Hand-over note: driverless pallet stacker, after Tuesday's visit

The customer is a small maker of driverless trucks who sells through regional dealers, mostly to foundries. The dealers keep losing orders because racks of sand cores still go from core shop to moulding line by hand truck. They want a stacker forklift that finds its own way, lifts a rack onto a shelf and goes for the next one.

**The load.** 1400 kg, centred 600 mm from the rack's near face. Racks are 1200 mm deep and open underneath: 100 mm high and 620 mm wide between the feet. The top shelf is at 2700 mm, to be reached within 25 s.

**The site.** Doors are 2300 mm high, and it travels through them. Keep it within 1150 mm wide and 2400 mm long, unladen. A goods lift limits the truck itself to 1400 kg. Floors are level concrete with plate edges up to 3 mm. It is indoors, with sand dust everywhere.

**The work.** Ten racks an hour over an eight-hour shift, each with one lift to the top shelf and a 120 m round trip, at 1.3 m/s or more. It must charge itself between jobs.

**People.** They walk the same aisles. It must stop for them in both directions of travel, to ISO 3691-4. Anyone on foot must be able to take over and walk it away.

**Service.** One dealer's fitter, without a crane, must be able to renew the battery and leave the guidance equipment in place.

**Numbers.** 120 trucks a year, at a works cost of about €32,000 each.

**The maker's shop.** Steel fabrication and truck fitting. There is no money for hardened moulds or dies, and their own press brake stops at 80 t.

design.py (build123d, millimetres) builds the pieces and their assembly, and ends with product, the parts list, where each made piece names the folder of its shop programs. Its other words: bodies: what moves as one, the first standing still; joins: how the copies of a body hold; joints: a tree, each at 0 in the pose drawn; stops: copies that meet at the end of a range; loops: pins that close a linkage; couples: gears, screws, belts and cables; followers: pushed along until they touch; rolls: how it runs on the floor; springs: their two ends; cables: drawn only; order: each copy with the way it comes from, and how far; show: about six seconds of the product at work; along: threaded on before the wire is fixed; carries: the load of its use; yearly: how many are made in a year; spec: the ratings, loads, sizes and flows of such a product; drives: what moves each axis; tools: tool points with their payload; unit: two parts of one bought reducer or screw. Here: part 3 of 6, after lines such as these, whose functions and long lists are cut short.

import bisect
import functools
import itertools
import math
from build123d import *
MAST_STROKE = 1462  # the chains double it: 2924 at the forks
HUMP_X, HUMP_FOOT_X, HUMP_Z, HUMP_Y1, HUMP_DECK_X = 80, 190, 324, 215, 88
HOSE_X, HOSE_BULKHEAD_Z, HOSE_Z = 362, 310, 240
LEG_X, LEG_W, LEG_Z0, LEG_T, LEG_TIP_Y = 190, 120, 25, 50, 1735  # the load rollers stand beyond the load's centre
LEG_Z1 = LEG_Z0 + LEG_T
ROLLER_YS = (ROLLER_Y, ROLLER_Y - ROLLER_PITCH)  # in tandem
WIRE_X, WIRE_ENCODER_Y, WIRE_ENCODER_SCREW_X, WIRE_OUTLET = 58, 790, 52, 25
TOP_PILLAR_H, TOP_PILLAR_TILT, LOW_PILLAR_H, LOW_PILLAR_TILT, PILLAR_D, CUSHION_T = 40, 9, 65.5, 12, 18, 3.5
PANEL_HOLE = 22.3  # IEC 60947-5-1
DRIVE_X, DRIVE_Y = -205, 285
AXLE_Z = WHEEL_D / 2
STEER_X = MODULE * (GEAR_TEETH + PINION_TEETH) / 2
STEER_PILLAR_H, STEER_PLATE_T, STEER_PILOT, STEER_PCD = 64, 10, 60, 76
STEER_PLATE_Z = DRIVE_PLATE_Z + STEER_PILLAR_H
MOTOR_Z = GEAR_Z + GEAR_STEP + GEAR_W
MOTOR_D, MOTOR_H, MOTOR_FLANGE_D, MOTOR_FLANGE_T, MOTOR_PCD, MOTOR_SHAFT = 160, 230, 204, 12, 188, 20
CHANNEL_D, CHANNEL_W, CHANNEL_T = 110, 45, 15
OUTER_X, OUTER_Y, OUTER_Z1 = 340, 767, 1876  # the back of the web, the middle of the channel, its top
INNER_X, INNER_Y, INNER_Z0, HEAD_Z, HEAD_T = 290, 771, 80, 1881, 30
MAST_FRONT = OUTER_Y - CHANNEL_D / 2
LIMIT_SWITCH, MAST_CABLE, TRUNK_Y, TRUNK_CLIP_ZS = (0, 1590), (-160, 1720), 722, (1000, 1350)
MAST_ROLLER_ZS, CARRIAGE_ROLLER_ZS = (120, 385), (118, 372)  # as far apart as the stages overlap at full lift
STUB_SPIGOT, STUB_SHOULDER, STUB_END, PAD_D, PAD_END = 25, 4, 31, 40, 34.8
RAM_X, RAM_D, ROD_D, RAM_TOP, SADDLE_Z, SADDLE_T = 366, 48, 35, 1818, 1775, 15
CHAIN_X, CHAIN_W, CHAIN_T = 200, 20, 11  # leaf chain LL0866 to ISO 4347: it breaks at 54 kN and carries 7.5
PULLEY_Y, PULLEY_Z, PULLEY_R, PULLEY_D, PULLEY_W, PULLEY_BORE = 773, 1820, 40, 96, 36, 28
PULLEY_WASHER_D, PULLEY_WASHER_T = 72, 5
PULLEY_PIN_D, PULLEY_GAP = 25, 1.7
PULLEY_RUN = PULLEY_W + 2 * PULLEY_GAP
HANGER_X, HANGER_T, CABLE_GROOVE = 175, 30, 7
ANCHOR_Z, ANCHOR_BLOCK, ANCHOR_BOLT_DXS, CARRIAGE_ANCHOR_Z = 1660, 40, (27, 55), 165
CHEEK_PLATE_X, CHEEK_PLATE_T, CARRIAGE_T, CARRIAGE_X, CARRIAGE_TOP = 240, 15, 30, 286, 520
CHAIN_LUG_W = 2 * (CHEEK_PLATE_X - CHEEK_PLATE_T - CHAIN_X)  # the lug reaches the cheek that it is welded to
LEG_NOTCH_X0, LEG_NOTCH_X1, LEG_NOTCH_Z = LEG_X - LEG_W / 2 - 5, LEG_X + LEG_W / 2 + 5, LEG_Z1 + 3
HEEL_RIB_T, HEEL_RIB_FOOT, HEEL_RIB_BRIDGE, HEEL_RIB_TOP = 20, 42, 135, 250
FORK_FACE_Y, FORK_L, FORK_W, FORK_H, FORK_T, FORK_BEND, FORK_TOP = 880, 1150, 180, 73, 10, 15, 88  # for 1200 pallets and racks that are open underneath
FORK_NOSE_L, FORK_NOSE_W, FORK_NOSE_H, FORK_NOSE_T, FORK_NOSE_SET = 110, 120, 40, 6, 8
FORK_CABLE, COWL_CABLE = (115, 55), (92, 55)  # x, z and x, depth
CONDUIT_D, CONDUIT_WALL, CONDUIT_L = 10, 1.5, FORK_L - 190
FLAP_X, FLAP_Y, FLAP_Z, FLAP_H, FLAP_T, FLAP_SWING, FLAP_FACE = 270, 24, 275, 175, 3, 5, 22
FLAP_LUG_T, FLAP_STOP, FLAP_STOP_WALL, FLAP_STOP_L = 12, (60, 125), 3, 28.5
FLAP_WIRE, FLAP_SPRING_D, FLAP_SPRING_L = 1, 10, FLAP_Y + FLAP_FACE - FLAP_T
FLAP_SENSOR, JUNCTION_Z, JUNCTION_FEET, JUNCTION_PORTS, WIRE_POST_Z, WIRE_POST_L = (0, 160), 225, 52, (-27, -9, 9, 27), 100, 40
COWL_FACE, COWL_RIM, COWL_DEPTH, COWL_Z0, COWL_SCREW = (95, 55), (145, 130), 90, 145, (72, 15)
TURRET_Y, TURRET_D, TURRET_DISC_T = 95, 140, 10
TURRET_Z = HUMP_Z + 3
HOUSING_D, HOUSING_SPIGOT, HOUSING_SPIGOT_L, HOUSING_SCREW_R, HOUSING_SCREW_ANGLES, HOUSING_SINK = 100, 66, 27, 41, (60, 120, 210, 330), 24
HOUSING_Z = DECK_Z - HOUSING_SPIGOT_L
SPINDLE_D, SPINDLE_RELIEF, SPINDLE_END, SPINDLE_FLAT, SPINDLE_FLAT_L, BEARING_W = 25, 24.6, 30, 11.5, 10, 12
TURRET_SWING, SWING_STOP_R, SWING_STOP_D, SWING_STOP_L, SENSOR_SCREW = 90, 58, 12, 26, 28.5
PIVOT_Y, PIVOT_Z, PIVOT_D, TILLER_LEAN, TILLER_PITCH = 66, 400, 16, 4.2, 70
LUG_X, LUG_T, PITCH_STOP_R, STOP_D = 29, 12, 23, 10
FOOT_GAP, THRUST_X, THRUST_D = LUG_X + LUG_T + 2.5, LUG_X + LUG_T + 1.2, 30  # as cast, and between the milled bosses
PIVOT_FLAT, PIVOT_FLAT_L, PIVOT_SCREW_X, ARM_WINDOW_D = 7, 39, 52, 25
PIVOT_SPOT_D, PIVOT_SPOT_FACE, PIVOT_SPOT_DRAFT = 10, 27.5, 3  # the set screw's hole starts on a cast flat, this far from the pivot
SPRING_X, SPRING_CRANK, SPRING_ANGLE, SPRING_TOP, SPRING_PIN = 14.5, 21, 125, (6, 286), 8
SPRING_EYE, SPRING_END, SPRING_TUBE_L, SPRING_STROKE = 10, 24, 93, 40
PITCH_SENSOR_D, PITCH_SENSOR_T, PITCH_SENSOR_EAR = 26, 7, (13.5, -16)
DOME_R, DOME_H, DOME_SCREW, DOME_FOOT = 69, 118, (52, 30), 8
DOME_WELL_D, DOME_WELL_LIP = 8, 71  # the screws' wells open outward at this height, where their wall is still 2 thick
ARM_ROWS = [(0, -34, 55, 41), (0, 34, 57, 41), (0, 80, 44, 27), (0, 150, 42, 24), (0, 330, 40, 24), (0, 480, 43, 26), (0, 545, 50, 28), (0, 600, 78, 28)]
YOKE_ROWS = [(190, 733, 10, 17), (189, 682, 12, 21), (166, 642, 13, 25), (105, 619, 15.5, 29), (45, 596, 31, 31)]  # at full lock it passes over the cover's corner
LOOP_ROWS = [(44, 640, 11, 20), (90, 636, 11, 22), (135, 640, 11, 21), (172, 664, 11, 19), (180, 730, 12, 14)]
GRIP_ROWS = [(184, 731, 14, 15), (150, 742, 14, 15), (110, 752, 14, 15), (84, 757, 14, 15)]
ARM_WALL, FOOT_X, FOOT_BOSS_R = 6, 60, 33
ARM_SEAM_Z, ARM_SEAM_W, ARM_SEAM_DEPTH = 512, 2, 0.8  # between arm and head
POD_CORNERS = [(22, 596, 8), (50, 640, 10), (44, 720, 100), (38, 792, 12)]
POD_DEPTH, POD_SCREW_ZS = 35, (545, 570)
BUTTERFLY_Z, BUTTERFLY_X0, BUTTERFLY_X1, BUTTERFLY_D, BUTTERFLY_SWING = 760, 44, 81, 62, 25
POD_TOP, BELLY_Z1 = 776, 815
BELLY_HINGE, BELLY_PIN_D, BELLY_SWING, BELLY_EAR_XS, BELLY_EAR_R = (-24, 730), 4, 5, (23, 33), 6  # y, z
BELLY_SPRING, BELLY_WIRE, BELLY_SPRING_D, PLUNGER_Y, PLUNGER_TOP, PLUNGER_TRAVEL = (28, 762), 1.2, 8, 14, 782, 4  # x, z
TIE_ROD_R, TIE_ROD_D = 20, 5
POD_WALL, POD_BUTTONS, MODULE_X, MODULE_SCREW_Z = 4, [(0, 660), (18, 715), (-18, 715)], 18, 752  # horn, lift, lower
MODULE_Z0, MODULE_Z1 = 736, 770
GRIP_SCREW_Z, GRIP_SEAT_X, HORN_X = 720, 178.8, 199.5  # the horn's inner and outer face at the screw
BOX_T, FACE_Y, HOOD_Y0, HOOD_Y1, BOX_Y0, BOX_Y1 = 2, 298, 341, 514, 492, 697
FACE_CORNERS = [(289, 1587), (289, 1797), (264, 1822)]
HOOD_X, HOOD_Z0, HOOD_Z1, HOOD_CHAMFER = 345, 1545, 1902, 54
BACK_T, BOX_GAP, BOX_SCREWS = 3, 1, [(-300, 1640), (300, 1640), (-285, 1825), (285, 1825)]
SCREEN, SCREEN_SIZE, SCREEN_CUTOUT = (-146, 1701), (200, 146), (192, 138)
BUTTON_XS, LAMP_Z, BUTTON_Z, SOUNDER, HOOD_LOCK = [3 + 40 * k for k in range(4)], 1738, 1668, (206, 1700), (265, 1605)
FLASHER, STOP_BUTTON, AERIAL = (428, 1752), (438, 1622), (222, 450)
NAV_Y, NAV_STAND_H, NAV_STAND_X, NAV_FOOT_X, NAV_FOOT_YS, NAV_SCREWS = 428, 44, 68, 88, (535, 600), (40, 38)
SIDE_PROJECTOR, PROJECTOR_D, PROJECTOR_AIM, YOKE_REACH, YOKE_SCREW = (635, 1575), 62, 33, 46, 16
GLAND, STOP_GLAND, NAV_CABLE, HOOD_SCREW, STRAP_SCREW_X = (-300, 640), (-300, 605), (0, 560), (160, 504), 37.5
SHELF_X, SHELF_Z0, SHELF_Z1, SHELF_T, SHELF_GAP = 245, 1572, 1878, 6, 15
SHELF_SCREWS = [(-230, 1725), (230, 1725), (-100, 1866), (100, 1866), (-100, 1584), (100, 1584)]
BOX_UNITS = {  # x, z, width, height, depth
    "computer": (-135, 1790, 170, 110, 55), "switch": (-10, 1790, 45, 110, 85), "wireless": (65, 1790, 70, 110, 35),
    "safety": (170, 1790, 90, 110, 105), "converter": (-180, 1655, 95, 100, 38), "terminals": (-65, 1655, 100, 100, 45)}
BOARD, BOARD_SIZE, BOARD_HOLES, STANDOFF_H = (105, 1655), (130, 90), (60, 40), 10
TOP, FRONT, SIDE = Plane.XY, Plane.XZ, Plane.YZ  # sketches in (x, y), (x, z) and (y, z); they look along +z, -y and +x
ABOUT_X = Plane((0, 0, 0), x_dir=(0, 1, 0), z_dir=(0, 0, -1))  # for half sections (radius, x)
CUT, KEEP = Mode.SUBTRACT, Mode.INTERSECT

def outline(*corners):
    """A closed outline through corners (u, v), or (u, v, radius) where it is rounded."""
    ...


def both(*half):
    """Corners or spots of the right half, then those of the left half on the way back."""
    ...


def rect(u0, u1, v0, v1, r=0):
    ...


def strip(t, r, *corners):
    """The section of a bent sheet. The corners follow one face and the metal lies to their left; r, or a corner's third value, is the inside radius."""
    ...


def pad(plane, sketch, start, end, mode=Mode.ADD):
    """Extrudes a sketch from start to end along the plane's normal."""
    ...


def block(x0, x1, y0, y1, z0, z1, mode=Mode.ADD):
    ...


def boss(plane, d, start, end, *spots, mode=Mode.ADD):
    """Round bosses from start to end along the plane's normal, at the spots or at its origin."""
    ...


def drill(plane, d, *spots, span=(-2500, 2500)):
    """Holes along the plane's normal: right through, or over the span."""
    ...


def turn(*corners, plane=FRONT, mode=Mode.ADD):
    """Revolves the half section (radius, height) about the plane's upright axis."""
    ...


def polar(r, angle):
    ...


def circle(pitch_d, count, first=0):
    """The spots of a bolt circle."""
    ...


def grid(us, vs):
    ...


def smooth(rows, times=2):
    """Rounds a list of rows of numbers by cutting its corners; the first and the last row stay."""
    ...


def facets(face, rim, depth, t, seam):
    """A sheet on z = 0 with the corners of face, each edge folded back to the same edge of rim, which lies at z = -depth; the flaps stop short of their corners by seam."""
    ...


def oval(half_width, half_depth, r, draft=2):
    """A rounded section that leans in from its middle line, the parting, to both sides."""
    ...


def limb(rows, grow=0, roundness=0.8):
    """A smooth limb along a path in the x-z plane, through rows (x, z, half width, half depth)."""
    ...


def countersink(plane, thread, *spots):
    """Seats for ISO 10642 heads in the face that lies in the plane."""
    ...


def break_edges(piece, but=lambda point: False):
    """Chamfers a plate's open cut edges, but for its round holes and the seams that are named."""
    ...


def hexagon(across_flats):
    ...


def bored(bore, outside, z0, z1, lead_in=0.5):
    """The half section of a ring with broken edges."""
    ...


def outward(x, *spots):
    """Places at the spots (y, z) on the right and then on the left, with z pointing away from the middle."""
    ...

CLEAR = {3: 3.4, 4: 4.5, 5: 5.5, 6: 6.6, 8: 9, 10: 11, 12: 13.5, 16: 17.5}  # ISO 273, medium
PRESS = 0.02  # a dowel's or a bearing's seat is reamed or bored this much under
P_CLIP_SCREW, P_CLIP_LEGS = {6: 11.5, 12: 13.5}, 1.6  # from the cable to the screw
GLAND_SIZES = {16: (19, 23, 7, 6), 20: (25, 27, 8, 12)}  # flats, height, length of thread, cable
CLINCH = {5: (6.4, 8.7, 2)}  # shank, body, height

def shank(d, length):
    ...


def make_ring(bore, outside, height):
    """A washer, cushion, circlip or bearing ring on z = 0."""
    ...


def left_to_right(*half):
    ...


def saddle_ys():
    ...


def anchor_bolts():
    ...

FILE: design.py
RAM_FLOOR = LEG_Z1 + 25
ROD_L = HEAD_Z - RAM_FLOOR


def make_ram_barrel():
    """Single-acting ram; the rod's collar meets the floor at one end of the stroke and the stop tube at the other."""
    r, stop = RAM_D / 2, RAM_FLOOR + MAST_STROKE + 40
    with BuildPart() as barrel:
        turn((0, LEG_Z1 - 20), (9, LEG_Z1 - 20), (10, LEG_Z1 - 19), (10, LEG_Z1), (r, LEG_Z1), (r, RAM_TOP - 16), (r + 1.5, RAM_TOP - 16), (r + 1.5, RAM_TOP), (ROD_D / 2 + 0.05, RAM_TOP),
             (ROD_D / 2 + 0.05, RAM_TOP - 60), (19, RAM_TOP - 60), (19, stop), (20, stop), (20, RAM_FLOOR), (0, RAM_FLOOR))
        pad(FRONT, Pos(0, HOSE_Z) * hexagon(22), 21, 52)  # G1/4 port with its hose-burst valve
        drill(FRONT, 8, (0, HOSE_Z), span=(0, 52))
        drill(TOP, 10, span=(LEG_Z1 - 20, LEG_Z1))
    return barrel.part


def make_ram_rod():
    with BuildPart() as rod:
        turn((0, 0), (19.95, 0), (19.95, 40), (ROD_D / 2, 40), (ROD_D / 2, ROD_L), (0, ROD_L))
        drill(TOP, 4, *both((0, 19.5), (19.5, 0)), (0, -19.5), span=(0, 40))  # oil passes the collar
        drill(TOP, 12, span=(ROD_L - 30, ROD_L))
    return rod.part


def make_ram_saddle():
    x0, r = OUTER_X - RAM_X, RAM_D / 2 + 0.5
    half = [(x0, r), (x0, CHANNEL_D / 2), (x0 + 12, CHANNEL_D / 2), (x0 + 12, r + 10, 6), (r + 10, r + 10, r + 9)]
    with BuildPart() as saddle:
        pad(TOP, outline(*[(x, -y, *c) for x, y, *c in half], *half[::-1], (r, r, r - 0.01), (r, -r, r - 0.01)), -SADDLE_T / 2, SADDLE_T / 2)
        drill(SIDE, CLEAR[6], *grid(saddle_ys(), [0]))
    return saddle.part

def make_hanger():
    with BuildPart() as hanger:
        pad(SIDE, outline((-48, HEAD_Z - PULLEY_Z), (-30, -32, 20), (30, -32, 20), (48, HEAD_Z - PULLEY_Z)), -HANGER_T / 2, HANGER_T / 2)
        drill(SIDE, PULLEY_PIN_D)
    return hanger.part


def make_pulley():
    """z = 0 is the inner side; the wide groove takes the chain and the narrow one the carriage's cable."""
    r, tread, b, w = PULLEY_D / 2, PULLEY_R - CHAIN_T / 2, PULLEY_BORE / 2, PULLEY_W
    chain, cord = CHAIN_X - HANGER_X - PULLEY_GAP, PULLEY_R - CABLE_GROOVE / 2
    with BuildPart() as pulley:
        turn((b + 0.5, 0), (r, 0), (r, 2), (cord, 2), (cord, 2 + CABLE_GROOVE), (r, 2 + CABLE_GROOVE), (r, chain - CHAIN_W / 2 - 0.5), (tread, chain - CHAIN_W / 2 - 0.5),
             (tread, chain + CHAIN_W / 2 + 0.5), (r, chain + CHAIN_W / 2 + 0.5), (r, w), (b + 0.5, w), (b, w - 0.5), (b, 0.5))
    return pulley.part


def make_pulley_pin():
    """z = 0 is the hanger's outer face; the pin is pressed in until its head holds the washer, and a DIN 471 circlip keeps the pulley on."""
    seat, run, groove, end = PULLEY_PIN_D / 2 + 0.025, PULLEY_PIN_D / 2 - 0.02, 23.9 / 2, PULLEY_RUN + 4
    head = -HANGER_T - PULLEY_WASHER_T
    with BuildPart() as pin:
        turn((0, head - 5), (16, head - 5), (16, head), (seat, head), (seat, -1), (run, -0.5), (run, PULLEY_RUN), (groove, PULLEY_RUN),
             (groove, PULLEY_RUN + 1.3), (run, PULLEY_RUN + 1.3), (run, end - 0.8), (run - 0.8, end), (0, end))
    return pin.part


def make_anchor_beam():
    """Both chains pull on one beam, so that its bolts share 15 kN evenly; it comes off to let the inner mast out."""
    y0 = MAST_FRONT - (PULLEY_Y - PULLEY_R)
    with BuildPart() as beam:
        block(-CHAIN_X - 18, CHAIN_X + 18, y0, y0 + ANCHOR_BLOCK, -ANCHOR_BLOCK / 2, ANCHOR_BLOCK / 2)
        drill(TOP, CLEAR[16], *both((CHAIN_X, 0)))
        drill(FRONT, 12, *[(x, 0) for x, _ in anchor_bolts()])
    return beam.part


def make_chain_anchor(length):
    """M16 anchor bolt with the comb that the leaf chain is pinned to; its shoulder is z = 0."""
    with BuildPart() as anchor:
        turn((0, 0), (8, 0), *shank(16, length))
        pad(SIDE, rect(-9, 9, 0, 30, 4), -CHAIN_W / 2 - 3, CHAIN_W / 2 + 3)
        for x in (-6, 0, 6):
            block(x - 1.6, x + 1.6, -9, 9, 12, 30, CUT)
        boss(SIDE, 6, -CHAIN_W / 2 - 5, CHAIN_W / 2 + 5, (0, 21))
    return anchor.part


def make_proximity_switch(d, length):
    """The sensing face is z = 0; the threaded barrel and its plug lie behind it."""
    with BuildPart() as switch:
        turn((0, 0), (d / 2, 0), (d / 2, -length), (d / 2 - 2, -length), (d / 2 - 2, -length - 10), (0, -length - 10))
    return switch.part


def make_wire_encoder():
    with BuildPart() as encoder:
        pad(TOP, rect(-60, 60, -14, 14, 5), 0, 4)
        pad(TOP, rect(-42, 42, -42, 42, 20), 0, 36)
        boss(TOP, 12, 36, 44, (0, WIRE_OUTLET))
        drill(TOP, CLEAR[5], *both((WIRE_ENCODER_SCREW_X, 0)))
    return encoder.part


# ---------------------------------------------------------------- Carriage: y = 0 is the fork face, z = 0 the floor under the lowered forks
def junction_screws():
    return both((JUNCTION_FEET, JUNCTION_Z))


def heel_edge(foot):
    """The lower edge from a foot inside the right leg, over the leg, to the carriage's side."""
    return [(LEG_NOTCH_X0, foot), (LEG_NOTCH_X0, LEG_NOTCH_Z, 8), (LEG_NOTCH_X1, LEG_NOTCH_Z, 8), (LEG_NOTCH_X1, FORK_TOP - FORK_H), (CARRIAGE_X, FORK_TOP - FORK_H)]


def make_carriage_plate(dressed=True):
    """The forks are bevelled and welded to it with full penetration, and the welds' toes are ground round the forks' bends."""
    with BuildPart() as plate:
        pad(FRONT, outline(*both(*heel_edge(FORK_TOP - FORK_H), (CARRIAGE_X, CARRIAGE_TOP, 40))), 0, CARRIAGE_T)
        pad(FRONT, rect(-150, 150, 330, 420, 25), 0, CARRIAGE_T, CUT)
        drill(FRONT, 12.5, FLAP_SENSOR)
        drill(FRONT, CONDUIT_D + 0.2, *both(FORK_CABLE))
        drill(FRONT, 5, *junction_screws(), span=(CARRIAGE_T - 14, CARRIAGE_T))
        drill(FRONT, 4, (WIRE_X, WIRE_POST_Z), span=(CARRIAGE_T - 12, CARRIAGE_T))
        if dressed:
            break_edges(plate)
    return plate.part


def make_heel_rib():
    """It doubles the plate behind both flanges of a fork and bridges the leg's notch; it is welded all round, and bevelled where the edges lie flush."""
    inner = LEG_X - FORK_W / 2
    with BuildPart() as rib:
        pad(FRONT, outline(*heel_edge(HEEL_RIB_FOOT), (CARRIAGE_X, HEEL_RIB_TOP), (LEG_NOTCH_X1, HEEL_RIB_TOP), (LEG_NOTCH_X1, HEEL_RIB_BRIDGE, 10), (inner, HEEL_RIB_BRIDGE, 20), (inner, HEEL_RIB_FOOT)),
            -HEEL_RIB_T / 2, HEEL_RIB_T / 2)
        drill(FRONT, CONDUIT_D + 0.2, FORK_CABLE)
    return rib.part


def make_conduit():
    """It keeps the tip sensor's cable from between fork and leg."""
    return make_ring(CONDUIT_D - 2 * CONDUIT_WALL, CONDUIT_D, CONDUIT_L)


def make_carriage_cheek():
    y0, top, rib = INNER_Y - FORK_FACE_Y, CARRIAGE_ROLLER_ZS[1] + 40, -CARRIAGE_T - HEEL_RIB_T
    step = [(rib, INNER_Z0 + 2), (rib, HEEL_RIB_BRIDGE), (-CARRIAGE_T, HEEL_RIB_BRIDGE + HEEL_RIB_T)]
    with BuildPart() as cheek:  # it passes outside the anchor beam and the pulley's pin, and at the end of the lift it stays 7 under the head plate
        pad(SIDE, outline((y0 - 36, INNER_Z0 + 2, 20), *step, (-CARRIAGE_T, top), (y0 - 36, top, 20)), -CHEEK_PLATE_T / 2, CHEEK_PLATE_T / 2)
        drill(SIDE, STUB_SPIGOT, *grid([y0], CARRIAGE_ROLLER_ZS))
    return cheek.part


def make_carriage_anchor():
    with BuildPart() as lug:  # the chain passes through the origin
        half = CHAIN_LUG_W / 2
        block(-half, half, -22, FORK_FACE_Y - CARRIAGE_T - PULLEY_Y - PULLEY_R, 0, ANCHOR_BLOCK)
        drill(TOP, CLEAR[16])
        drill(SIDE, 5, (P_CLIP_SCREW[6], ANCHOR_BLOCK / 2), span=(half - 10, half))
    return lug.part


def make_fork(dressed=True):
    """The origin is the middle of the heel, on the top face."""
    half, flanges, flat = FORK_W / 2, FORK_L - FORK_NOSE_L, FORK_W / 2 - FORK_T - FORK_BEND
    with BuildPart() as tongue:
        pad(TOP, outline(*both((flat, flanges - FORK_T), (flat, flanges + 40), (FORK_NOSE_W / 2, FORK_L, 15))), -FORK_T, 0)
        if dressed:
            break_edges(tongue, but=lambda p: p.Y < flanges)
    with BuildPart() as fork:
        pad(FRONT, strip(FORK_T, FORK_BEND, (half, -FORK_H), (half, 0), (-half, 0), (-half, -FORK_H)), -flanges, 0)
        pad(SIDE, outline((flanges - 220, -FORK_H), (flanges, -FORK_H), (flanges, -FORK_NOSE_H - FORK_T - 4)), -half, half, CUT)
        pad(TOP, rect(-47, 47, ROLLER_YS[1] - FORK_FACE_Y - 45, ROLLER_YS[0] - FORK_FACE_Y + 60, 20), -FORK_T, 0, CUT)
        if dressed:
            break_edges(fork, but=lambda p: p.Y < 1)
        add(tongue.part)
    return fork.part


def make_fork_nose():
    """The origin is the fork's tip, on the underside of its top."""
    with BuildPart() as nose:
        pad(TOP, strip(FORK_NOSE_T, 9, (FORK_W / 2 - 27, 4 - FORK_NOSE_L), (FORK_NOSE_W / 2 - 1, -FORK_NOSE_SET), (1 - FORK_NOSE_W / 2, -FORK_NOSE_SET), (27 - FORK_W / 2, 4 - FORK_NOSE_L)), -FORK_NOSE_H, 0)
        drill(FRONT, 18.5, (0, -FORK_NOSE_H / 2))
    return nose.part


def make_flap(dressed=True):
    """It hangs on the x axis; each ear's rear edge meets the fork face at both ends of the swing."""
    gap = FLAP_H * math.sin(math.radians(FLAP_SWING))
    with BuildPart() as flap:
        pad(TOP, strip(FLAP_T, 3, (FLAP_X, -FLAP_Y), (FLAP_X, FLAP_FACE), (-FLAP_X, FLAP_FACE), (-FLAP_X, -FLAP_Y)), -FLAP_H, 22)
        pad(SIDE, outline((-FLAP_Y, 2), (-FLAP_Y, -FLAP_H), (gap - FLAP_Y + 0.1, -FLAP_H)), -FLAP_X, FLAP_X, CUT)
        drill(SIDE, 8.3)
        if dressed:
            break_edges(flap)
    return flap.part


def make_flap_lug():
    with BuildPart() as lug:
        pad(SIDE, outline((-FLAP_Y, -14), (12, -14, 8), (12, 14, 8), (-FLAP_Y, 14)), -FLAP_LUG_T / 2, FLAP_LUG_T / 2)
        drill(SIDE, 6)
    return lug.part


def make_flap_stop():
    """It houses a return spring, and takes a pallet's push before the flap can reach its switch."""
    return make_ring(PILLAR_D - 2 * FLAP_STOP_WALL, PILLAR_D, FLAP_STOP_L)


def make_flap_spring():
    """The two hold the flap out with 3.6 N m; its weight turns it in with 0.5."""
    return make_ring(FLAP_SPRING_D - 2 * FLAP_WIRE, FLAP_SPRING_D, FLAP_SPRING_L)


def make_cowl():
    (x0, h0), (x1, h1) = COWL_FACE, COWL_RIM
    shell = facets(both((x0, 0), (x0, h0)), both((x1, 0), (x1, h1)), COWL_DEPTH - 1.5, BOX_T, 2)
    with BuildPart() as cowl:
        add(shell)
        slope = Plane((0, h0, 0), x_dir=(1, 0, 0), z_dir=(0, COWL_DEPTH - 1.5, h1 - h0))
        pad(slope, rect(-32, 32, 24, 36, 5.5), -BOX_T, 0, CUT)
        drill(TOP, CLEAR[6], *both(COWL_SCREW), span=(-BOX_T, 0))
        drill(FRONT, 18, *both((COWL_CABLE[0], -COWL_CABLE[1])), span=(-BOX_T, 0))
    return cowl.part


def make_junction_box():
    with BuildPart() as box:
        pad(TOP, rect(-60, 60, -12, 12, 4), 0, 6)
        pad(TOP, rect(-42, 42, -16, 16, 4), 0, 22)
        boss(FRONT, 12, 15, 24, *grid(JUNCTION_PORTS, [11]))
        drill(TOP, CLEAR[5], *both((JUNCTION_FEET, 0)))
    return box.part


# ---------------------------------------------------------------- Tiller turret
def housing_screws():
    return [polar(HOUSING_SCREW_R, angle) for angle in HOUSING_SCREW_ANGLES]


def make_turret_housing():
    """It stands on the deck, and goes in from above with the whole tiller; its four screws are captive under the disc."""
    r, spigot, top, seat = HOUSING_D / 2, HOUSING_SPIGOT / 2, HUMP_Z - HOUSING_Z, (47 - PRESS) / 2
    with BuildPart() as housing:  # seats for two 6005 bearings
        turn((24, 0), (spigot - 1, 0), (spigot, 1), (spigot, HOUSING_SPIGOT_L), (r, HOUSING_SPIGOT_L), (r, top - 1), (r - 1, top), (24, top), (seat, top - 0.5),
             (seat, top - BEARING_W), (21, top - BEARING_W), (21, BEARING_W), (seat, BEARING_W), (seat, 0.5))
        drill(TOP, CLEAR[8], *housing_screws())
        drill(TOP, 14, *housing_screws(), span=(top - HOUSING_SINK, top))
        drill(TOP, 3, *both((SENSOR_SCREW, 0)), span=(0, 10))
    return housing.part


def make_turret_spacer():
    """It lies between the inner rings and passes the press's force on, so that none goes through the balls."""
    with BuildPart() as spacer:
        turn(*bored(SPINDLE_D + 0.2, 30, 0, HUMP_Z - HOUSING_Z - 2 * BEARING_W, 0.3))
    return spacer.part


def make_turret_spindle():
    """z = 0 is the underside of the disc. A key reaches two of the housing's screws through it, and at each lock one of the others."""
    shoulder, low, end = HUMP_Z - TURRET_Z, HOUSING_Z - TURRET_Z, HOUSING_Z - TURRET_Z - SPINDLE_END
    seat, relief, stub = (SPINDLE_D + 0.01) / 2, SPINDLE_RELIEF / 2, (SPINDLE_D - 0.04) / 2  # k5 under the bearings
    with BuildPart() as spindle:
        turn((7, end), (stub - 1, end), (stub, end + 1), (stub, low - 1.3), (11.95, low - 1.3), (11.95, low), (seat, low), (seat, low + BEARING_W), (relief, low + BEARING_W),
             (relief, shoulder - BEARING_W), (seat, shoulder - BEARING_W), (seat, shoulder), (15.5, shoulder), (15.5, 0),
             (TURRET_D / 2, 0), (TURRET_D / 2, TURRET_DISC_T - 2), (TURRET_D / 2 - 2, TURRET_DISC_T), (7, TURRET_DISC_T))
        block(SPINDLE_FLAT, SPINDLE_D, -SPINDLE_D, SPINDLE_D, end, end + SPINDLE_FLAT_L, CUT)
        drill(TOP, SWING_STOP_D - PRESS, (0, SWING_STOP_R))
        drill(TOP, CLEAR[6], *lug_screws())
        countersink(Plane(TOP.origin, x_dir=(-1, 0, 0), z_dir=(0, 0, -1)), 6, *lug_screws())
        drill(TOP, 10, *housing_screws()[:2])
        drill(TOP, 4, *both(DOME_SCREW))
    return spindle.part


def lug_screws():
    return grid((-LUG_X - LUG_T / 2, LUG_X + LUG_T / 2), (22, 40))


def make_turret_sensor():
    with BuildPart() as sensor:
        turn((20, 0), (32, 0), (32, -3), (24, -3), (24, -20), (16.05, -20), (16.05, -14.1), (20.1, -14.1), (20.1, -7.9), (16.05, -7.9), (16.05, -3.5), (20, -3.5))
        drill(TOP, CLEAR[3], *both((SENSOR_SCREW, 0)))
    return sensor.part


def make_turret_sensor_hub():
    """It carries the magnet ring; its set screw bears on the spindle's flat, which fixes the zero."""
    bore = SPINDLE_D / 2
    with BuildPart() as hub:
        turn((bore, -4), (16, -4), (16, -8), (20, -8), (20, -14), (16, -14), (16, -20.5), (20, -20.5), (20, -SPINDLE_END), (bore, -SPINDLE_END))
        drill(SIDE, 4, (0, 5 - SPINDLE_END), span=(0, 20))
    return hub.part


SPRING_FOOT = polar(SPRING_CRANK, 90 + SPRING_ANGLE)  # (y, z) from the pivot


def make_tiller_lug():
    """The origin is the pivot."""
    foot, back = TURRET_Z + TURRET_DISC_T - PIVOT_Z, TURRET_Y - PIVOT_Y + 50
    slack = math.degrees(0.2 / PITCH_STOP_R)
    with BuildPart() as lug:
        pad(SIDE, outline((34, foot), (back, foot), (back - 10, 5, 30), (30, 37, 15), (-6, 37, 15), (-24, 16, 20), (-32, -14, 16), (-14, -31, 12), (34, -31, 6)), -LUG_T / 2, LUG_T / 2)
        drill(SIDE, PIVOT_D + 2)
        drill(SIDE, SPRING_PIN - PRESS, SPRING_FOOT)
        drill(SIDE, 4, PITCH_SENSOR_EAR)
        with BuildSketch(SIDE):  # the stop pin runs here
            SlotArc(Edge.make_circle(PITCH_STOP_R, start_angle=slack - TILLER_LEAN, end_angle=TILLER_PITCH - TILLER_LEAN - slack), STOP_D + 0.4)
        extrude(amount=LUG_T, both=True, mode=CUT)
        drill(TOP, 6, *[(0, TURRET_Y - PIVOT_Y + y) for x, y in lug_screws() if x > 0], span=(foot, foot + 18))
    return lug.part


def make_pitch_sensor():
    """It reads the pivot pin: in manual mode the truck brakes while the tiller is upright or right down. It lies on x = 0."""
    with BuildPart() as sensor:
        boss(SIDE, PITCH_SENSOR_D, -PITCH_SENSOR_T, 0)
        boss(SIDE, 10, -3, 0, PITCH_SENSOR_EAR, [0.7 * v for v in PITCH_SENSOR_EAR])
        drill(SIDE, 20.1)
        drill(SIDE, 23.1, span=(-5.1, -1.9))
        drill(SIDE, CLEAR[4], PITCH_SENSOR_EAR)
    return sensor.part


def make_pitch_sensor_hub():
    """It carries the magnet ring; its D-shaped bore fits the pivot pin's flat."""
    with BuildPart() as hub:
        boss(SIDE, 20, -PITCH_SENSOR_T, -0.3)
        boss(SIDE, 23, -5, -2)
        drill(SIDE, PIVOT_D)
        block(-PITCH_SENSOR_T, -0.3, -PIVOT_D / 2 - 0.5, -PIVOT_FLAT - 0.02, -4.5, 4.5)
    return hub.part


def make_pivot_pin():
    """Ground to e7 for the bushes; z runs across the truck. Its flat drives the pitch sensor and takes the arm's set screw."""
    r = (PIVOT_D - 0.04) / 2
    with BuildPart() as pin:
        turn((0, -FOOT_X), (r - 1, -FOOT_X), (r, 1 - FOOT_X), (r, FOOT_X - 1), (r - 1, FOOT_X), (0, FOOT_X))
        block(-r, -PIVOT_FLAT, -r, r, FOOT_X - PIVOT_FLAT_L, FOOT_X, CUT)
    return pin.part


def dome_body(inset):
    r, h = DOME_R - inset, DOME_H - inset
    with BuildPart() as body:
        turn((0, 0), (r, 0), (r, h, r - 3), (0, h))
    return body.part


def make_dome():
    """It covers the lugs behind the tiller's foot; the origin is the middle of the turret's disc."""
    outside, inside, pivot = dome_body(0), dome_body(3), PIVOT_Y - TURRET_Y
    with BuildPart() as dome:
        add(outside)
        add(inside, mode=CUT)
        boss(TOP, 15, 0, DOME_H, *both(DOME_SCREW))
        add(outside, mode=KEEP)
        block(-FOOT_X - 1.5, FOOT_X + 1.5, -DOME_R, pivot + 45, 0, DOME_H, CUT)
        block(-DOME_R, DOME_R, -DOME_R, 0, 0, DOME_H, CUT)
        block(-DOME_R, DOME_R, -DOME_R, pivot + 45, DOME_H - 50, DOME_H, CUT)
        drill(TOP, CLEAR[4], *both(DOME_SCREW))
        drill(TOP, DOME_WELL_D, *both(DOME_SCREW), span=(DOME_FOOT, DOME_H))
        for x, y in both(DOME_SCREW):
            pad(Plane((x, y, 0), x_dir=(x, y, 0), z_dir=(0, 0, 1)), rect(0, DOME_WELL_D, -DOME_WELL_D / 2, DOME_WELL_D / 2), DOME_WELL_LIP, DOME_H, CUT)
    return dome.part


# ---------------------------------------------------------------- Tiller: the origin is the pivot, z runs up the arm
HEAD_NOTCH = [(22, 594, 10), (54, 642), (54, 710)]


def yoke_body(grow=0, deeper=0):
    return limb([(x, z, width, depth + deeper) for x, z, width, depth in both(*YOKE_ROWS, (0, YOKE_ROWS[-1][1] - 12, 34, 31))], grow)


def arm_room():
    """The cored way up the arm, for the gas springs and the cable; it runs out at both ends."""
    rows = [(x, z, width - ARM_WALL, depth - ARM_WALL) for x, z, width, depth in ARM_ROWS[3:-2]]
    return limb([(0, 10, 37, 26), (0, 70, 37, 22), *rows, (0, 520, 20, 18), (0, 600, 19, 18), (0, 660, 19, 18)], roundness=0.45)


def arm_blank():
    """The tiller's outside, before the core takes its hollow and the seat of the pod."""
    arm, yoke, r = limb(ARM_ROWS, roundness=0.65), yoke_body(), FOOT_BOSS_R
    *_, width, depth = min(smooth(ARM_ROWS, 5), key=lambda row: abs(row[1] - ARM_SEAM_Z))
    seam = rect(-FOOT_X, FOOT_X, -FOOT_X, FOOT_X) - oval(width - ARM_SEAM_DEPTH, depth - ARM_SEAM_DEPTH, 0.65 * depth - ARM_SEAM_DEPTH)
    with BuildPart() as blank:
        add(arm)
        pad(TOP, seam, ARM_SEAM_Z - ARM_SEAM_W / 2, ARM_SEAM_Z + ARM_SEAM_W / 2, CUT)
        add(yoke)
        turn((0, -FOOT_X), (r - 6, 1 - FOOT_X, 5), (r, 12 - FOOT_X, 5), (r, FOOT_X - 12, 5), (r - 6, FOOT_X - 1, 5), (0, FOOT_X), plane=ABOUT_X)
        with BuildSketch(FRONT.offset(PIVOT_SPOT_FACE)), Locations((PIVOT_SCREW_X, 0)):
            Circle(PIVOT_SPOT_D / 2)
        extrude(amount=PIVOT_SPOT_D, taper=-PIVOT_SPOT_DRAFT, mode=CUT)
    return blank.part


def core_ends():
    """The foot is open behind and below, where the turret's lugs come in; the head is notched for the pod."""
    with BuildPart() as ends:
        pad(SIDE, outline((-35, -90), (70, -90), (70, 52), (5, 52, 8), (-22, 40, 20), (-35, 22, 20)), -FOOT_GAP, FOOT_GAP)
        pad(SIDE, outline((2, -50), (60, -50), (60, 8)), -FOOT_X, FOOT_X)
        pad(FRONT, outline(*both(*HEAD_NOTCH)), -45, 45)
    return ends.part


def thrust_bosses(face, mode=Mode.ADD):
    for side in (-1, 1):
        boss(SIDE, THRUST_D, side * face, side * (FOOT_GAP + 1), mode=mode)


def make_tiller_arm():
    """The gas springs' upper eyes are seen and guided through the window in its back."""
    blank, room, ends = arm_blank(), arm_room(), core_ends()
    with BuildPart() as arm:
        add(blank)
        add(ends, mode=CUT)
        add(room, mode=CUT)
        thrust_bosses(THRUST_X)
        drill(SIDE, PIVOT_D)
        drill(FRONT, 6, (PIVOT_SCREW_X, 0), span=(0, 50))
        drill(FRONT, ARM_WINDOW_D, (0, SPRING_TOP[1]), span=(-40, -10))
        drill(SIDE, STOP_D - PRESS, (PITCH_STOP_R, 0))
        drill(SIDE, SPRING_PIN - PRESS, SPRING_TOP)
        for z in POD_SCREW_ZS:
            drill(FRONT, CLEAR[4], (0, z), span=(-40, -10))
            drill(FRONT, 10, (0, z), span=(-40, -25))
        drill(SIDE, CLEAR[5], (0, GRIP_SCREW_Z))
        for seat in outward(HORN_X + 1.12, (0, GRIP_SCREW_Z)):  # sunk a little, as the face is curved
            countersink(Plane(seat), 6, (0, 0))
    return arm.part


def make_window_plug():
    """The wall that it sits in lies below z = 0."""
    r = ARM_WINDOW_D / 2
    with BuildPart() as plug:
        turn((0, 1.5), (r + 1, 1.5), (r + 2, 0), (r, 0), (r, -ARM_WALL), (r + 0.8, -ARM_WALL), (r + 0.8, -ARM_WALL - 0.7), (r, -ARM_WALL - 1.5), (r - 3, -ARM_WALL - 1.5), (r - 3, -1), (0, -1))
    return plug.part


def pod_body(inset=0):
    face = offset(outline(*both(*POD_CORNERS)), -inset) if inset else outline(*both(*POD_CORNERS))
    with BuildPart() as body:
        pad(FRONT, face, inset - POD_DEPTH, POD_DEPTH - inset)
        fillet(body.edges().filter_by(lambda e: e.bounding_box().size.Y < 1), 7 - inset)
    return body.part


def make_pod():
    outside, inside, slack = pod_body(), pod_body(POD_WALL), math.degrees(0.3 / TIE_ROD_R)
    with BuildPart() as pod:
        add(outside)
        pad(TOP, rect(-17, 17, -15, 17.9, 8), POD_SCREW_ZS[0] - 14, POD_CORNERS[0][1] + 3)  # the tongue is drawn to the arm's back, and clears the other cast walls by 2
        add(inside, mode=CUT)
        for side in (-1, 1):  # a rib beside the module, a boss beside the belly pad's ear, and a trough for its spring
            pad(SIDE, rect(2 - POD_DEPTH, 8 - POD_DEPTH, MODULE_Z0, MODULE_Z1), side * (MODULE_X + 0.3), side * (MODULE_X + 3.3))
            boss(SIDE, 11, side * (BELLY_EAR_XS[1] + 0.3), side * 41, BELLY_HINGE)
            x, z, half = side * BELLY_SPRING[0], BELLY_SPRING[1], BELLY_SPRING_D / 2 + 0.3
            pad(FRONT, rect(x - half - 2, x + half + 2, z - half - 2, z + 3) - rect(x - half, x + half, z - half, z + 10, half - 0.1), 2 - POD_DEPTH, -11)
        drill(SIDE, BELLY_PIN_D - PRESS, BELLY_HINGE)
        block(-60, 60, -60, 60, POD_TOP, 900, CUT)
        drill(FRONT, 12.2, *POD_BUTTONS, span=(-POD_DEPTH, POD_WALL - POD_DEPTH))
        drill(FRONT, CLEAR[4], (0, MODULE_SCREW_Z), span=(POD_DEPTH - POD_WALL, POD_DEPTH))
        countersink(FRONT.offset(POD_DEPTH), 4, (0, MODULE_SCREW_Z))
        drill(TOP, 12, (0, -5), span=(0, 640))
        drill(FRONT, 3.3, *grid([0], POD_SCREW_ZS), span=(-20, -3))
        drill(SIDE, 20.3, (0, BUTTERFLY_Z))
        with BuildSketch(SIDE):  # the butterfly's tie rod runs here
            with Locations((0, BUTTERFLY_Z)):
                SlotArc(Edge.make_circle(TIE_ROD_R, start_angle=270 - BUTTERFLY_SWING + slack, end_angle=270 + BUTTERFLY_SWING - slack), TIE_ROD_D + 0.6)
        extrude(amount=60, both=True, mode=CUT)
    return pod.part


def make_grip(side):
    """The loop lines the yoke's horn and is screwed to it; its greased journal carries a butterfly wheel and stands in the pod."""
    loop, grip, horn = limb(LOOP_ROWS), limb(GRIP_ROWS, roundness=0.9), yoke_body(0.8, 9)
    with BuildPart() as handle:
        add(loop)
        add(grip)
        add(horn, mode=CUT)
        block(0, BUTTERFLY_X1 + 5, -40, 40, 700, 800, CUT)
        block(0, 57, -40, 40, 600, 700, CUT)
        block(GRIP_ROWS[0][0], 220, -40, 40, 700, 800, CUT)
        boss(SIDE, 20, 34, BUTTERFLY_X1 + 12, (0, BUTTERFLY_Z))
        boss(SIDE, 14, GRIP_SEAT_X - 16, GRIP_SEAT_X, (0, GRIP_SCREW_Z))
        drill(SIDE, 6, (0, GRIP_SCREW_Z), span=(GRIP_SEAT_X - 12, GRIP_SEAT_X))
        if side < 0:
            mirror(about=SIDE, mode=Mode.REPLACE)
    return handle.part


def make_butterfly():
    """A thumb wheel on the grip's journal; z runs outward."""
    w, r = BUTTERFLY_X1 - BUTTERFLY_X0, BUTTERFLY_D / 2
    with BuildPart() as wheel:
        turn((10.25, 0), (r, 0, 3), (r, 0.45 * w, 10), (17, w, 3), (10.25, w))
        for angle in (150, 210):
            pad(Plane(TOP.origin, x_dir=(*polar(1, angle), 0)), rect(12, r + 7, -5, 5, 4), 0, 0.6 * w)
        drill(TOP, TIE_ROD_D + 0.1, (0, -TIE_ROD_R), (0, TIE_ROD_R), span=(0, 10))
    return wheel.part


def make_belly_pad():
    """It hinges low at the front, so that a body pushes it shut from any side. Its front land rests on the pod's rim; pressed, its rear land meets the rim and takes the push."""
    (y, z), r, front, back = BELLY_HINGE, BELLY_EAR_R, -POD_DEPTH - 4, POD_DEPTH + 5
    kink = y - (POD_TOP - z) * math.tan(math.radians(BELLY_SWING / 2))
    land = [(u, POD_TOP + (u - kink) * math.tan(math.radians(BELLY_SWING))) for u in (POD_DEPTH - 10, POD_DEPTH + 1)]
    with BuildPart() as cap:
        pad(SIDE, outline((front, POD_TOP - 4), (back, POD_TOP - 4), (back, POD_TOP + 14, 20), (POD_DEPTH - 6, BELLY_Z1 - 6, 14), (front, BELLY_Z1, 16)), -39, 39)
        fillet(cap.edges().filter_by(lambda e: e.bounding_box().size.X < 1 and e.center().Z > POD_TOP), 7)
        pad(SIDE, outline((front, POD_TOP - 4), (front, POD_TOP), (y - r, POD_TOP), (y - r + 2, POD_TOP + 1), *land, (POD_DEPTH + 1, POD_TOP - 4)), -39, 39, CUT)
        for side in (-1, 1):  # its ears run on as skirts, inside the rim
            pad(SIDE, outline((y - r, z - r, r - 0.1), (y + r, z - r, r - 0.1), (y + r, POD_TOP - 4), (26, POD_TOP - 4), (26, POD_TOP + 8), (y - r, POD_TOP + 8)), *[side * x for x in BELLY_EAR_XS])
        drill(SIDE, BELLY_PIN_D + 0.3, BELLY_HINGE)
        drill(TOP, 16, (0, PLUNGER_Y - 2), span=(POD_TOP, PLUNGER_TOP))
    return cap.part


BELLY_SPRING_L = POD_DEPTH - POD_WALL - BELLY_HINGE[0] - BELLY_EAR_R


def make_belly_spring():
    """The pair holds the pad out with 15 N at its top. Each is pressed by 14% of its length at most, and would buckle at 20%."""
    return make_ring(BELLY_SPRING_D - 2 * BELLY_WIRE, BELLY_SPRING_D, BELLY_SPRING_L)


def make_handle_module():
    """The travel switch and the belly switch in one case; with the belly pad off it lifts out of the pod."""
    front = POD_WALL - POD_DEPTH
    with BuildPart() as module:
        pad(SIDE, outline((front, MODULE_Z0), (-13, MODULE_Z0), (-13, BUTTERFLY_Z - 10), (21, BUTTERFLY_Z - 10), (21, MODULE_Z1), (front, MODULE_Z1)), -MODULE_X, MODULE_X)
        pad(SIDE, outline((-17, MODULE_Z0), (14, MODULE_Z0), (14, BUTTERFLY_Z - 10), (8, BUTTERFLY_Z), (8, BUTTERFLY_Z + 8), (-17, BUTTERFLY_Z + 8)), -4.1, 4.1, CUT)
        drill(SIDE, 12.1, (0, BUTTERFLY_Z), span=(-14.1, 14.1))
        drill(TOP, 6.1, (0, PLUNGER_Y), span=(MODULE_Z1 - 6, MODULE_Z1))
        drill(TOP, 8.1, (0, PLUNGER_Y), span=(MODULE_Z1 - 6 - PLUNGER_TRAVEL, MODULE_Z1 - 4))
        drill(FRONT, 4, (0, MODULE_SCREW_Z), span=(-front - 10, POD_DEPTH))
    return module.part


def make_travel_lever():
    """The travel switch's rotor, with its magnet; its fork takes the tie rod. A spring inside holds it at neutral with 60 N mm, five times the butterfly's friction."""
    half, rod = TIE_ROD_D / 2 + 0.02, BUTTERFLY_Z - TIE_ROD_R
    with BuildPart() as lever:
        boss(SIDE, 12, -14, 14, (0, BUTTERFLY_Z))
        pad(SIDE, outline(*both((5.5, BUTTERFLY_Z), (5.5, rod - 4), (half + 1, rod - 4), (half, rod - 2.5), (half, rod + half, half - 0.1))), -4, 4)
    return lever.part


def make_belly_plunger():
    with BuildPart() as plunger:
        turn((0, MODULE_Z1 - 6), (4, MODULE_Z1 - 6), (4, MODULE_Z1 - 4), (3, MODULE_Z1 - 4), (3, PLUNGER_TOP, 2.5), (0, PLUNGER_TOP))
    return plunger.part


def make_pod_button():
    with BuildPart() as button:
        turn((0, 1.8), (4.5, 1.8), (4.5, 1.5), (6.2, 1.5), (7, 0.7), (7, 0), (6, 0), (6, -12), (5, -12), (5, -18), (0, -18))
        for x in (-2.5, 2.5):
            block(x - 0.25, x + 0.25, -1.1, 1.1, -23, -18)
    return button.part


SPRING_A = Vector(0, PIVOT_Y + SPRING_FOOT[0], PIVOT_Z + SPRING_FOOT[1])
SPRING_B = Vector(0, PIVOT_Y, PIVOT_Z) + Vector(0, *SPRING_TOP).rotate(Axis.X, -TILLER_LEAN)
SPRING_L = (SPRING_B - SPRING_A).length


def spring_eye(z, way):
    boss(SIDE, 16, -SPRING_EYE / 2, SPRING_EYE / 2, (0, z))
    pad(TOP, rect(-SPRING_EYE / 2, SPRING_EYE / 2, -6.4, 6.4), z, z + way * SPRING_END)
    drill(SIDE, SPRING_PIN + 0.1, (0, z))

def make_gas_spring_rod():
    """The origin is its lower eye. The pair lifts the arm with 40 N m where its weight pulls with 28, and uses 24 mm of the stroke."""
    piston = SPRING_L - SPRING_END - SPRING_STROKE - 14
    with BuildPart() as rod:
        turn((0, SPRING_END), (5, SPRING_END), (5, piston - 10), (9.45, piston - 10), (9.45, piston), (0, piston))
        spring_eye(0, 1)
    return rod.part


def make_gas_spring_tube():
    """The origin is the rod's lower eye."""
    foot, top = SPRING_L - SPRING_END - SPRING_TUBE_L, SPRING_L - SPRING_END
    with BuildPart() as tube:
        turn((5.03, foot), (11, foot, 2), (11, top, 4), (0, top), (0, top - 6), (9.5, top - 6), (9.5, foot + 24), (5.03, foot + 24))
        spring_eye(SPRING_L, -1)
    return tube.part


FOOT_SPACER_L, MIDDLE_SPACER_L = LUG_X - SPRING_X - SPRING_EYE / 2 - 0.3, 2 * SPRING_X - SPRING_EYE - 0.2
TOP_SPACER_L = 13.5  # it ends 1 mm short of the arm's cored wall


def make_spring_spacer(length):
    with BuildPart() as spacer:
        turn(*bored(SPRING_PIN + 0.2, 12, 0, length, 0.3))
    return spacer.part


# ---------------------------------------------------------------- Control box
def box_corners(inset=0, gap=0):
    """The right half of the box's front view, from the floor up; the gap comes off every side but the top."""
    x, z, cut = HOOD_X - inset - gap, HOOD_Z1 - inset, HOOD_CHAMFER - 2 * inset - gap + math.sqrt(2) * (inset + gap)
    return [(x, HOOD_Z0 + inset + gap), (x, z - cut), (x - cut, z)]


def box_wrap(corners, y0, y1):
    pad(FRONT, strip(BOX_T, BOX_T, *both(*corners)), -y1, -y0)


FACE_DEPTH = HOOD_Y0 - FACE_Y - 0.9 * BOX_T  # the flaps end a weld's gap short of the wrap
CHIN = Plane((0, (FACE_CORNERS[0][1] + HOOD_Z0) / 2, -FACE_DEPTH / 2), x_dir=(1, 0, 0), z_dir=(0, -FACE_DEPTH, FACE_CORNERS[0][1] - HOOD_Z0))


def face_holes():
    return [*grid(BUTTON_XS, (LAMP_Z, BUTTON_Z)), SOUNDER]


def make_hood_face():
    """It lies on z = 0, with x and y as the truck's x and z."""
    shell = facets(both(*FACE_CORNERS), both(*box_corners()), FACE_DEPTH, BOX_T, 0.9)
    (x, z), (w, h) = SCREEN, SCREEN_CUTOUT
    with BuildPart() as face:
        add(shell)
        pad(TOP, rect(x - w / 2, x + w / 2, z - h / 2, z + h / 2, 1), -BOX_T, 0, CUT)
        drill(TOP, PANEL_HOLE, *face_holes())
        drill(TOP, CLEAR[8], *both(HOOD_LOCK), span=(-BOX_T, 0))
        drill(CHIN, CLEAR[5], *both((YOKE_SCREW, 0)), span=(-BOX_T, 0))
        drill(CHIN, 10, span=(-BOX_T, 0))
    return face.part


def nav_feet():
    return grid((-NAV_FOOT_X, NAV_FOOT_X), NAV_FOOT_YS)


def make_hood_wrap(dressed=True):
    with BuildPart() as wrap:
        box_wrap(box_corners(), HOOD_Y0, HOOD_Y1)
        drill(SIDE, PANEL_HOLE, FLASHER, STOP_BUTTON)
        drill(TOP, PANEL_HOLE, *both(AERIAL))
        drill(TOP, CLEAR[5], *both(HOOD_SCREW))
        if dressed:
            break_edges(wrap, but=lambda p: p.Y < HOOD_Y0 + 1)
    return wrap.part


def make_hood_floor(dressed=True):
    with BuildPart() as floor:
        pad(TOP, rect(BOX_T - HOOD_X, HOOD_X - BOX_T, HOOD_Y0, HOOD_Y1), 0, BOX_T)
        if dressed:
            break_edges(floor, but=lambda p: p.Y < HOOD_Y1 - 1)
    return floor.part


def make_box_wrap(dressed=True):
    with BuildPart() as wrap:
        box_wrap(box_corners(BOX_T, BOX_GAP), BOX_Y0, BOX_Y1)
        drill(TOP, CLINCH[5][0], *both(HOOD_SCREW), *nav_feet())
        drill(TOP, PANEL_HOLE, NAV_CABLE)
        drill(SIDE, CLEAR[5], *[(SIDE_PROJECTOR[0] + dy, SIDE_PROJECTOR[1]) for dy in (-YOKE_SCREW, YOKE_SCREW)])
        drill(SIDE, 10, (SIDE_PROJECTOR[0], SIDE_PROJECTOR[1]))
        if dressed:
            break_edges(wrap)
    return wrap.part


def make_box_floor():
    x = HOOD_X - 2 * BOX_T - BOX_GAP
    with BuildPart() as floor:
        pad(TOP, rect(-x, x, BOX_Y0, BOX_Y1 - BACK_T), 0, BOX_T)
        drill(TOP, 20.5, GLAND)
        drill(TOP, 16.5, STOP_GLAND)
    return floor.part


def make_box_back():
    (x, z0), side, top = box_corners(2 * BOX_T, BOX_GAP)
    with BuildPart() as back:
        pad(FRONT, outline(*both((x, z0 - BOX_T), (*side, BOX_T), (*top, BOX_T))), 0, BACK_T)
        drill(FRONT, CLEAR[8], *BOX_SCREWS)
        for x, z in both((CHAIN_X - sum(ANCHOR_BOLT_DXS) / 2, ANCHOR_Z + ANCHOR_BLOCK / 2)):
            pad(FRONT, rect(x - 28, x + 28, z - 14, z + 14, 13), 0, BACK_T, CUT)
        drill(FRONT, 26, LIMIT_SWITCH, MAST_CABLE)
    return back.part


def unit_feet(name):
    return [(0, side * (BOX_UNITS[name][3] / 2 - 7)) for side in (-1, 1)]


def board_holes():
    return grid((-BOARD_HOLES[0], BOARD_HOLES[0]), (-BOARD_HOLES[1], BOARD_HOLES[1]))


def shelf_feet():
    return [(x + u, z + v) for name, (x, z, *_) in BOX_UNITS.items() for u, v in unit_feet(name)]


def make_shelf():
    with BuildPart() as shelf:
        pad(FRONT, rect(-SHELF_X, SHELF_X, SHELF_Z0, SHELF_Z1, 6), 0, SHELF_T)
        drill(FRONT, CLEAR[6], *SHELF_SCREWS)
        drill(FRONT, 4, *shelf_feet())
        drill(FRONT, 3, *[(BOARD[0] + u, BOARD[1] + v) for u, v in board_holes()])
        drill(FRONT, 16, MAST_CABLE)
        drill(FRONT, 18, LIMIT_SWITCH)
    return shelf.part


def make_shelf_boss():
    with BuildPart() as spacer:
        boss(TOP, PILLAR_D, 0, SHELF_GAP)
        drill(TOP, 6)
    return spacer.part


def make_unit(name, sockets=0, fins=0):
    """A bought module with a screw flange above and below, a row of sockets and cooling fins."""
    _, _, w, h, d = BOX_UNITS[name]
    with BuildPart() as unit:
        pad(TOP, rect(-w / 2, w / 2, -h / 2, h / 2, 3), 0, 4)
        pad(TOP, rect(-w / 2, w / 2, 14 - h / 2, h / 2 - 14, 3), 4, d - 8)
        for k in range(fins):
            block(w * ((k + 0.5) / fins - 0.5) - 2, w * ((k + 0.5) / fins - 0.5) + 2, 38 - h / 2, h / 2 - 16, d - 8, d)
        for k in range(sockets):
            x = w * ((k + 0.5) / sockets - 0.5)
            block(x - 0.4 * w / sockets, x + 0.4 * w / sockets, 18 - h / 2, 34 - h / 2, d - 8, d)
        drill(TOP, CLEAR[4], *unit_feet(name))
    return unit.part


def make_board():
    with BuildPart() as board:
        pad(TOP, rect(-BOARD_SIZE[0] / 2, BOARD_SIZE[0] / 2, -BOARD_SIZE[1] / 2, BOARD_SIZE[1] / 2), 0, 1.6)
        drill(TOP, 3.2, *board_holes())
    return board.part


def make_standoff(d, flats, height, stud):
    with BuildPart() as standoff:
        pad(TOP, hexagon(flats), 0, height)
        boss(TOP, d, -stud, 0)
        drill(TOP, d, span=(height - stud - 2, height))
    return standoff.part


def make_screen():
    w, h = SCREEN_SIZE[0] / 2, SCREEN_SIZE[1] / 2
    with BuildPart() as screen:
        pad(TOP, rect(-w, w, -h, h, 4), 0, 8)
        chamfer(screen.edges().group_by(Axis.Z)[-1], 2.5)
        block(-78, 78, -44, 50, 6, 8, CUT)
        pad(TOP, rect(5 - w, w - 5, 5 - h, h - 5, 2), -28, 0)
        drill(TOP, 4, *both((STRAP_SCREW_X, 0)), span=(-28, -18))
    return screen.part


def make_screen_glass():
    with BuildPart() as glass:
        block(-78, 78, -44, 50, 6, 7)
    return glass.part


def make_screen_strap():
    x = SCREEN_SIZE[0] / 2 + 3
    with BuildPart() as strap:  # its feet bear on the back of the hood's face
        pad(FRONT, strip(BOX_T, BOX_T, (x, -BOX_T), (x, -28), (-x, -28), (-x, -BOX_T)), -20, 20)
        drill(TOP, CLEAR[4], *both((STRAP_SCREW_X, 0)))
    return strap.part


def panel_part(*head, length=34):
    """A device for a 22 mm panel hole: the half section of its head on z = 0, and a threaded neck behind."""
    turn(*head, (11, 0), (11, -20), (9.5, -20), (9.5, -length), (0, -length))


def make_pilot_lamp():
    with BuildPart() as lamp:
        panel_part((0, 13), (13, 13, 5), (13, 5), (14.5, 5), (14.5, 0))
    return lamp.part


def make_push_button():
    with BuildPart() as button:
        panel_part((0, 14), (11, 14, 1.5), (11, 10), (14.5, 10, 1.5), (14.5, 0))
    return button.part


def make_selector():
    with BuildPart() as selector:
        panel_part((0, 10), (14.5, 10, 1.5), (14.5, 0))
        pad(TOP, rect(-3.5, 3.5, -13, 13, 3), 10, 26)
    return selector.part


def make_key_switch():
    with BuildPart() as switch:
        panel_part((0, 9), (14.5, 9, 2), (14.5, 0))
        pad(SIDE, outline((-4, 9), (4, 9), (4, 13), (11, 15, 2), (11, 30, 6), (-11, 30, 6), (-11, 15, 2), (-4, 13)), -1.5, 1.5)
    return switch.part


def make_service_socket():
    with BuildPart() as socket:
        panel_part((0, 14), (17, 14, 2), (17, 4), (21, 4), (21, 0))
    return socket.part


def make_indicator():
    with BuildPart() as gauge:
        turn((0, 7), (26, 7), (27, 9), (33, 9, 2), (35, 0), (11, 0), (11, -30), (0, -30))
    return gauge.part


def make_sounder():
    with BuildPart() as sounder:
        panel_part((0, 2), (14, 2), (14, 0))
        pad(TOP, rect(-37, 37, -39, 39, 4), 0, 16)
        for k in range(-4, 4):
            block(-29, 29, 8 * k + 2.5, 8 * k + 5.5, 13, 16, CUT)
    return sounder.part


def make_flasher():
    with BuildPart() as flasher:
        panel_part((0, 42), (27, 42, 18), (28, 12), (31, 12), (31, 0))
    return flasher.part


def make_stop_plate():
    return make_ring(PANEL_HOLE, 60, 1.5)


def make_stop_button():
    with BuildPart() as button:
        panel_part((0, 36), (20, 34, 6), (20, 22), (11, 20), (11, 12), (14.5, 12), (14.5, 0))
    return button.part


def make_aerial():
    """A hinged whip, folded toward +x."""
    with BuildPart() as aerial:
        panel_part((0, 66), (6.5, 66, 3), (6.5, 14), (14.5, 8), (14.5, 0), length=24)
        turn((0, 0), (5.5, 0), (4, 118, 3), (0, 118), plane=ABOUT_X.offset(-58))
    return aerial.part


def make_gland(d):
    flats, height, thread, cord = GLAND_SIZES[d]
    with BuildPart() as gland:
        turn((0, -thread), (d / 2, -thread), (d / 2, 0), (flats / 2, 0), (flats / 2, height, 4), (0, height))
        pad(TOP, hexagon(flats + 0.1), 0, height / 4)
        pad(TOP, hexagon(flats + 0.1), height / 3, 2 * height / 3)
        drill(TOP, cord + 0.2)
    return gland.part


def make_grommet(hole, wall):
    """The wall that it sits in lies below z = 0."""
    r = hole / 2
    with BuildPart() as grommet:
        turn((r - 2.8, 1.5), (r, 1.5), (r + 0.8, 0.7), (r + 0.8, 0), (r, 0), (r, -wall), (r + 0.8, -wall), (r + 0.8, -wall - 0.7), (r, -wall - 1.5), (r - 2.8, -wall - 1.5))
    return grommet.part


def make_hood_lock():
    with BuildPart() as lock:
        turn((0, 7), (12, 7, 3), (12, 0), (4, 0), *shank(8, 16))
        pad(TOP, outline(*circle(11, 3, 90)), 3, 7, CUT)
    return lock.part


def make_nav_stand():
    """It stands on the fixed box, at z = 0, and reaches out over the hood, which comes off without moving the scanner."""
    h, reach = NAV_STAND_H - BACK_T, NAV_FOOT_X + 14
    with BuildPart() as stand:
        pad(FRONT, strip(BACK_T, BACK_T, *left_to_right((NAV_STAND_X - BACK_T, h), (NAV_STAND_X - BACK_T, 0), (reach, 0))), NAV_Y - NAV_FOOT_YS[1] - 15, 54)
        block(-reach, reach, -54, HOOD_Y1 + 4 - NAV_Y, 0, 2 * BACK_T + 2, CUT)
        drill(TOP, CLEAR[5], *[(x, y - NAV_Y) for x, y in nav_feet()], *nav_screws())
        drill(TOP, 30)
    return stand.part


def nav_screws():
    return [*both((NAV_SCREWS[0], -NAV_SCREWS[1])), (0, NAV_SCREWS[1])]


def make_nav_base():
    with BuildPart() as base:
        pad(TOP, rect(-53, 53, -53, 60, 10), 0, 22)
        drill(TOP, 5, *nav_screws(), span=(0, 12))
    return base.part


def make_nav_body():
    with BuildPart() as body:
        pad(TOP, rect(-53, 53, -53, 60, 10), 22, 44)
        turn((0, 44), (50, 44), (46, 54), (0, 54))
    return body.part


def make_nav_window():
    with BuildPart() as window:
        turn((0, 54), (44, 54), (43, 116, 4), (0, 116))
    return window.part


def make_projector_yoke():
    """z = 0 lies on the box; the lamp tilts about x."""
    x = PROJECTOR_D / 2 + 2 + BOX_T
    with BuildPart() as yoke:
        pad(FRONT, strip(BOX_T, BOX_T, (-x, YOKE_REACH + 11), (-x, 0), (x, 0), (x, YOKE_REACH + 11)), -12, 12)
        drill(TOP, CLEAR[5], *both((YOKE_SCREW, 0)))
        drill(TOP, 10)
        drill(SIDE, CLEAR[5], (0, YOKE_REACH))
    return yoke.part


def make_projector():
    """It shines along +z and tilts about x."""
    r = PROJECTOR_D / 2
    with BuildPart() as lamp:
        turn((0, -24), (r - 4, -24, 10), (r - 2, 12), (r, 14), (r, 28), (r - 4, 28), (r - 4, 24), (0, 24))
        boss(SIDE, 14, -r - 2, r + 2)
        for side in (-1, 1):
            drill(SIDE, 5, span=(side * (r - 10), side * (r + 2)))
    return lamp.part


def make_projector_lens():
    with BuildPart() as lens:
        turn((0, 24), (PROJECTOR_D / 2 - 4, 24), (PROJECTOR_D / 2 - 4, 27), (12, 33, 30), (0, 33))
    return lens.part


# ---------------------------------------------------------------- Places
UNDER = Rot(180, 0, 0)
TURNED = Rot(0, 0, 180)
DRIVE = Pos(DRIVE_X, DRIVE_Y, 0)
WHEEL = DRIVE * Pos(0, 0, AXLE_Z) * SIDE.location
MOTOR = DRIVE * Pos(0, 0, MOTOR_Z)
BRAKE = MOTOR * Pos(0, 0, MOTOR_H)
STEERING = DRIVE * Pos(STEER_X, 0, 0)
SERVO = STEERING * Pos(0, 0, STEER_PLATE_Z + STEER_PLATE_T)
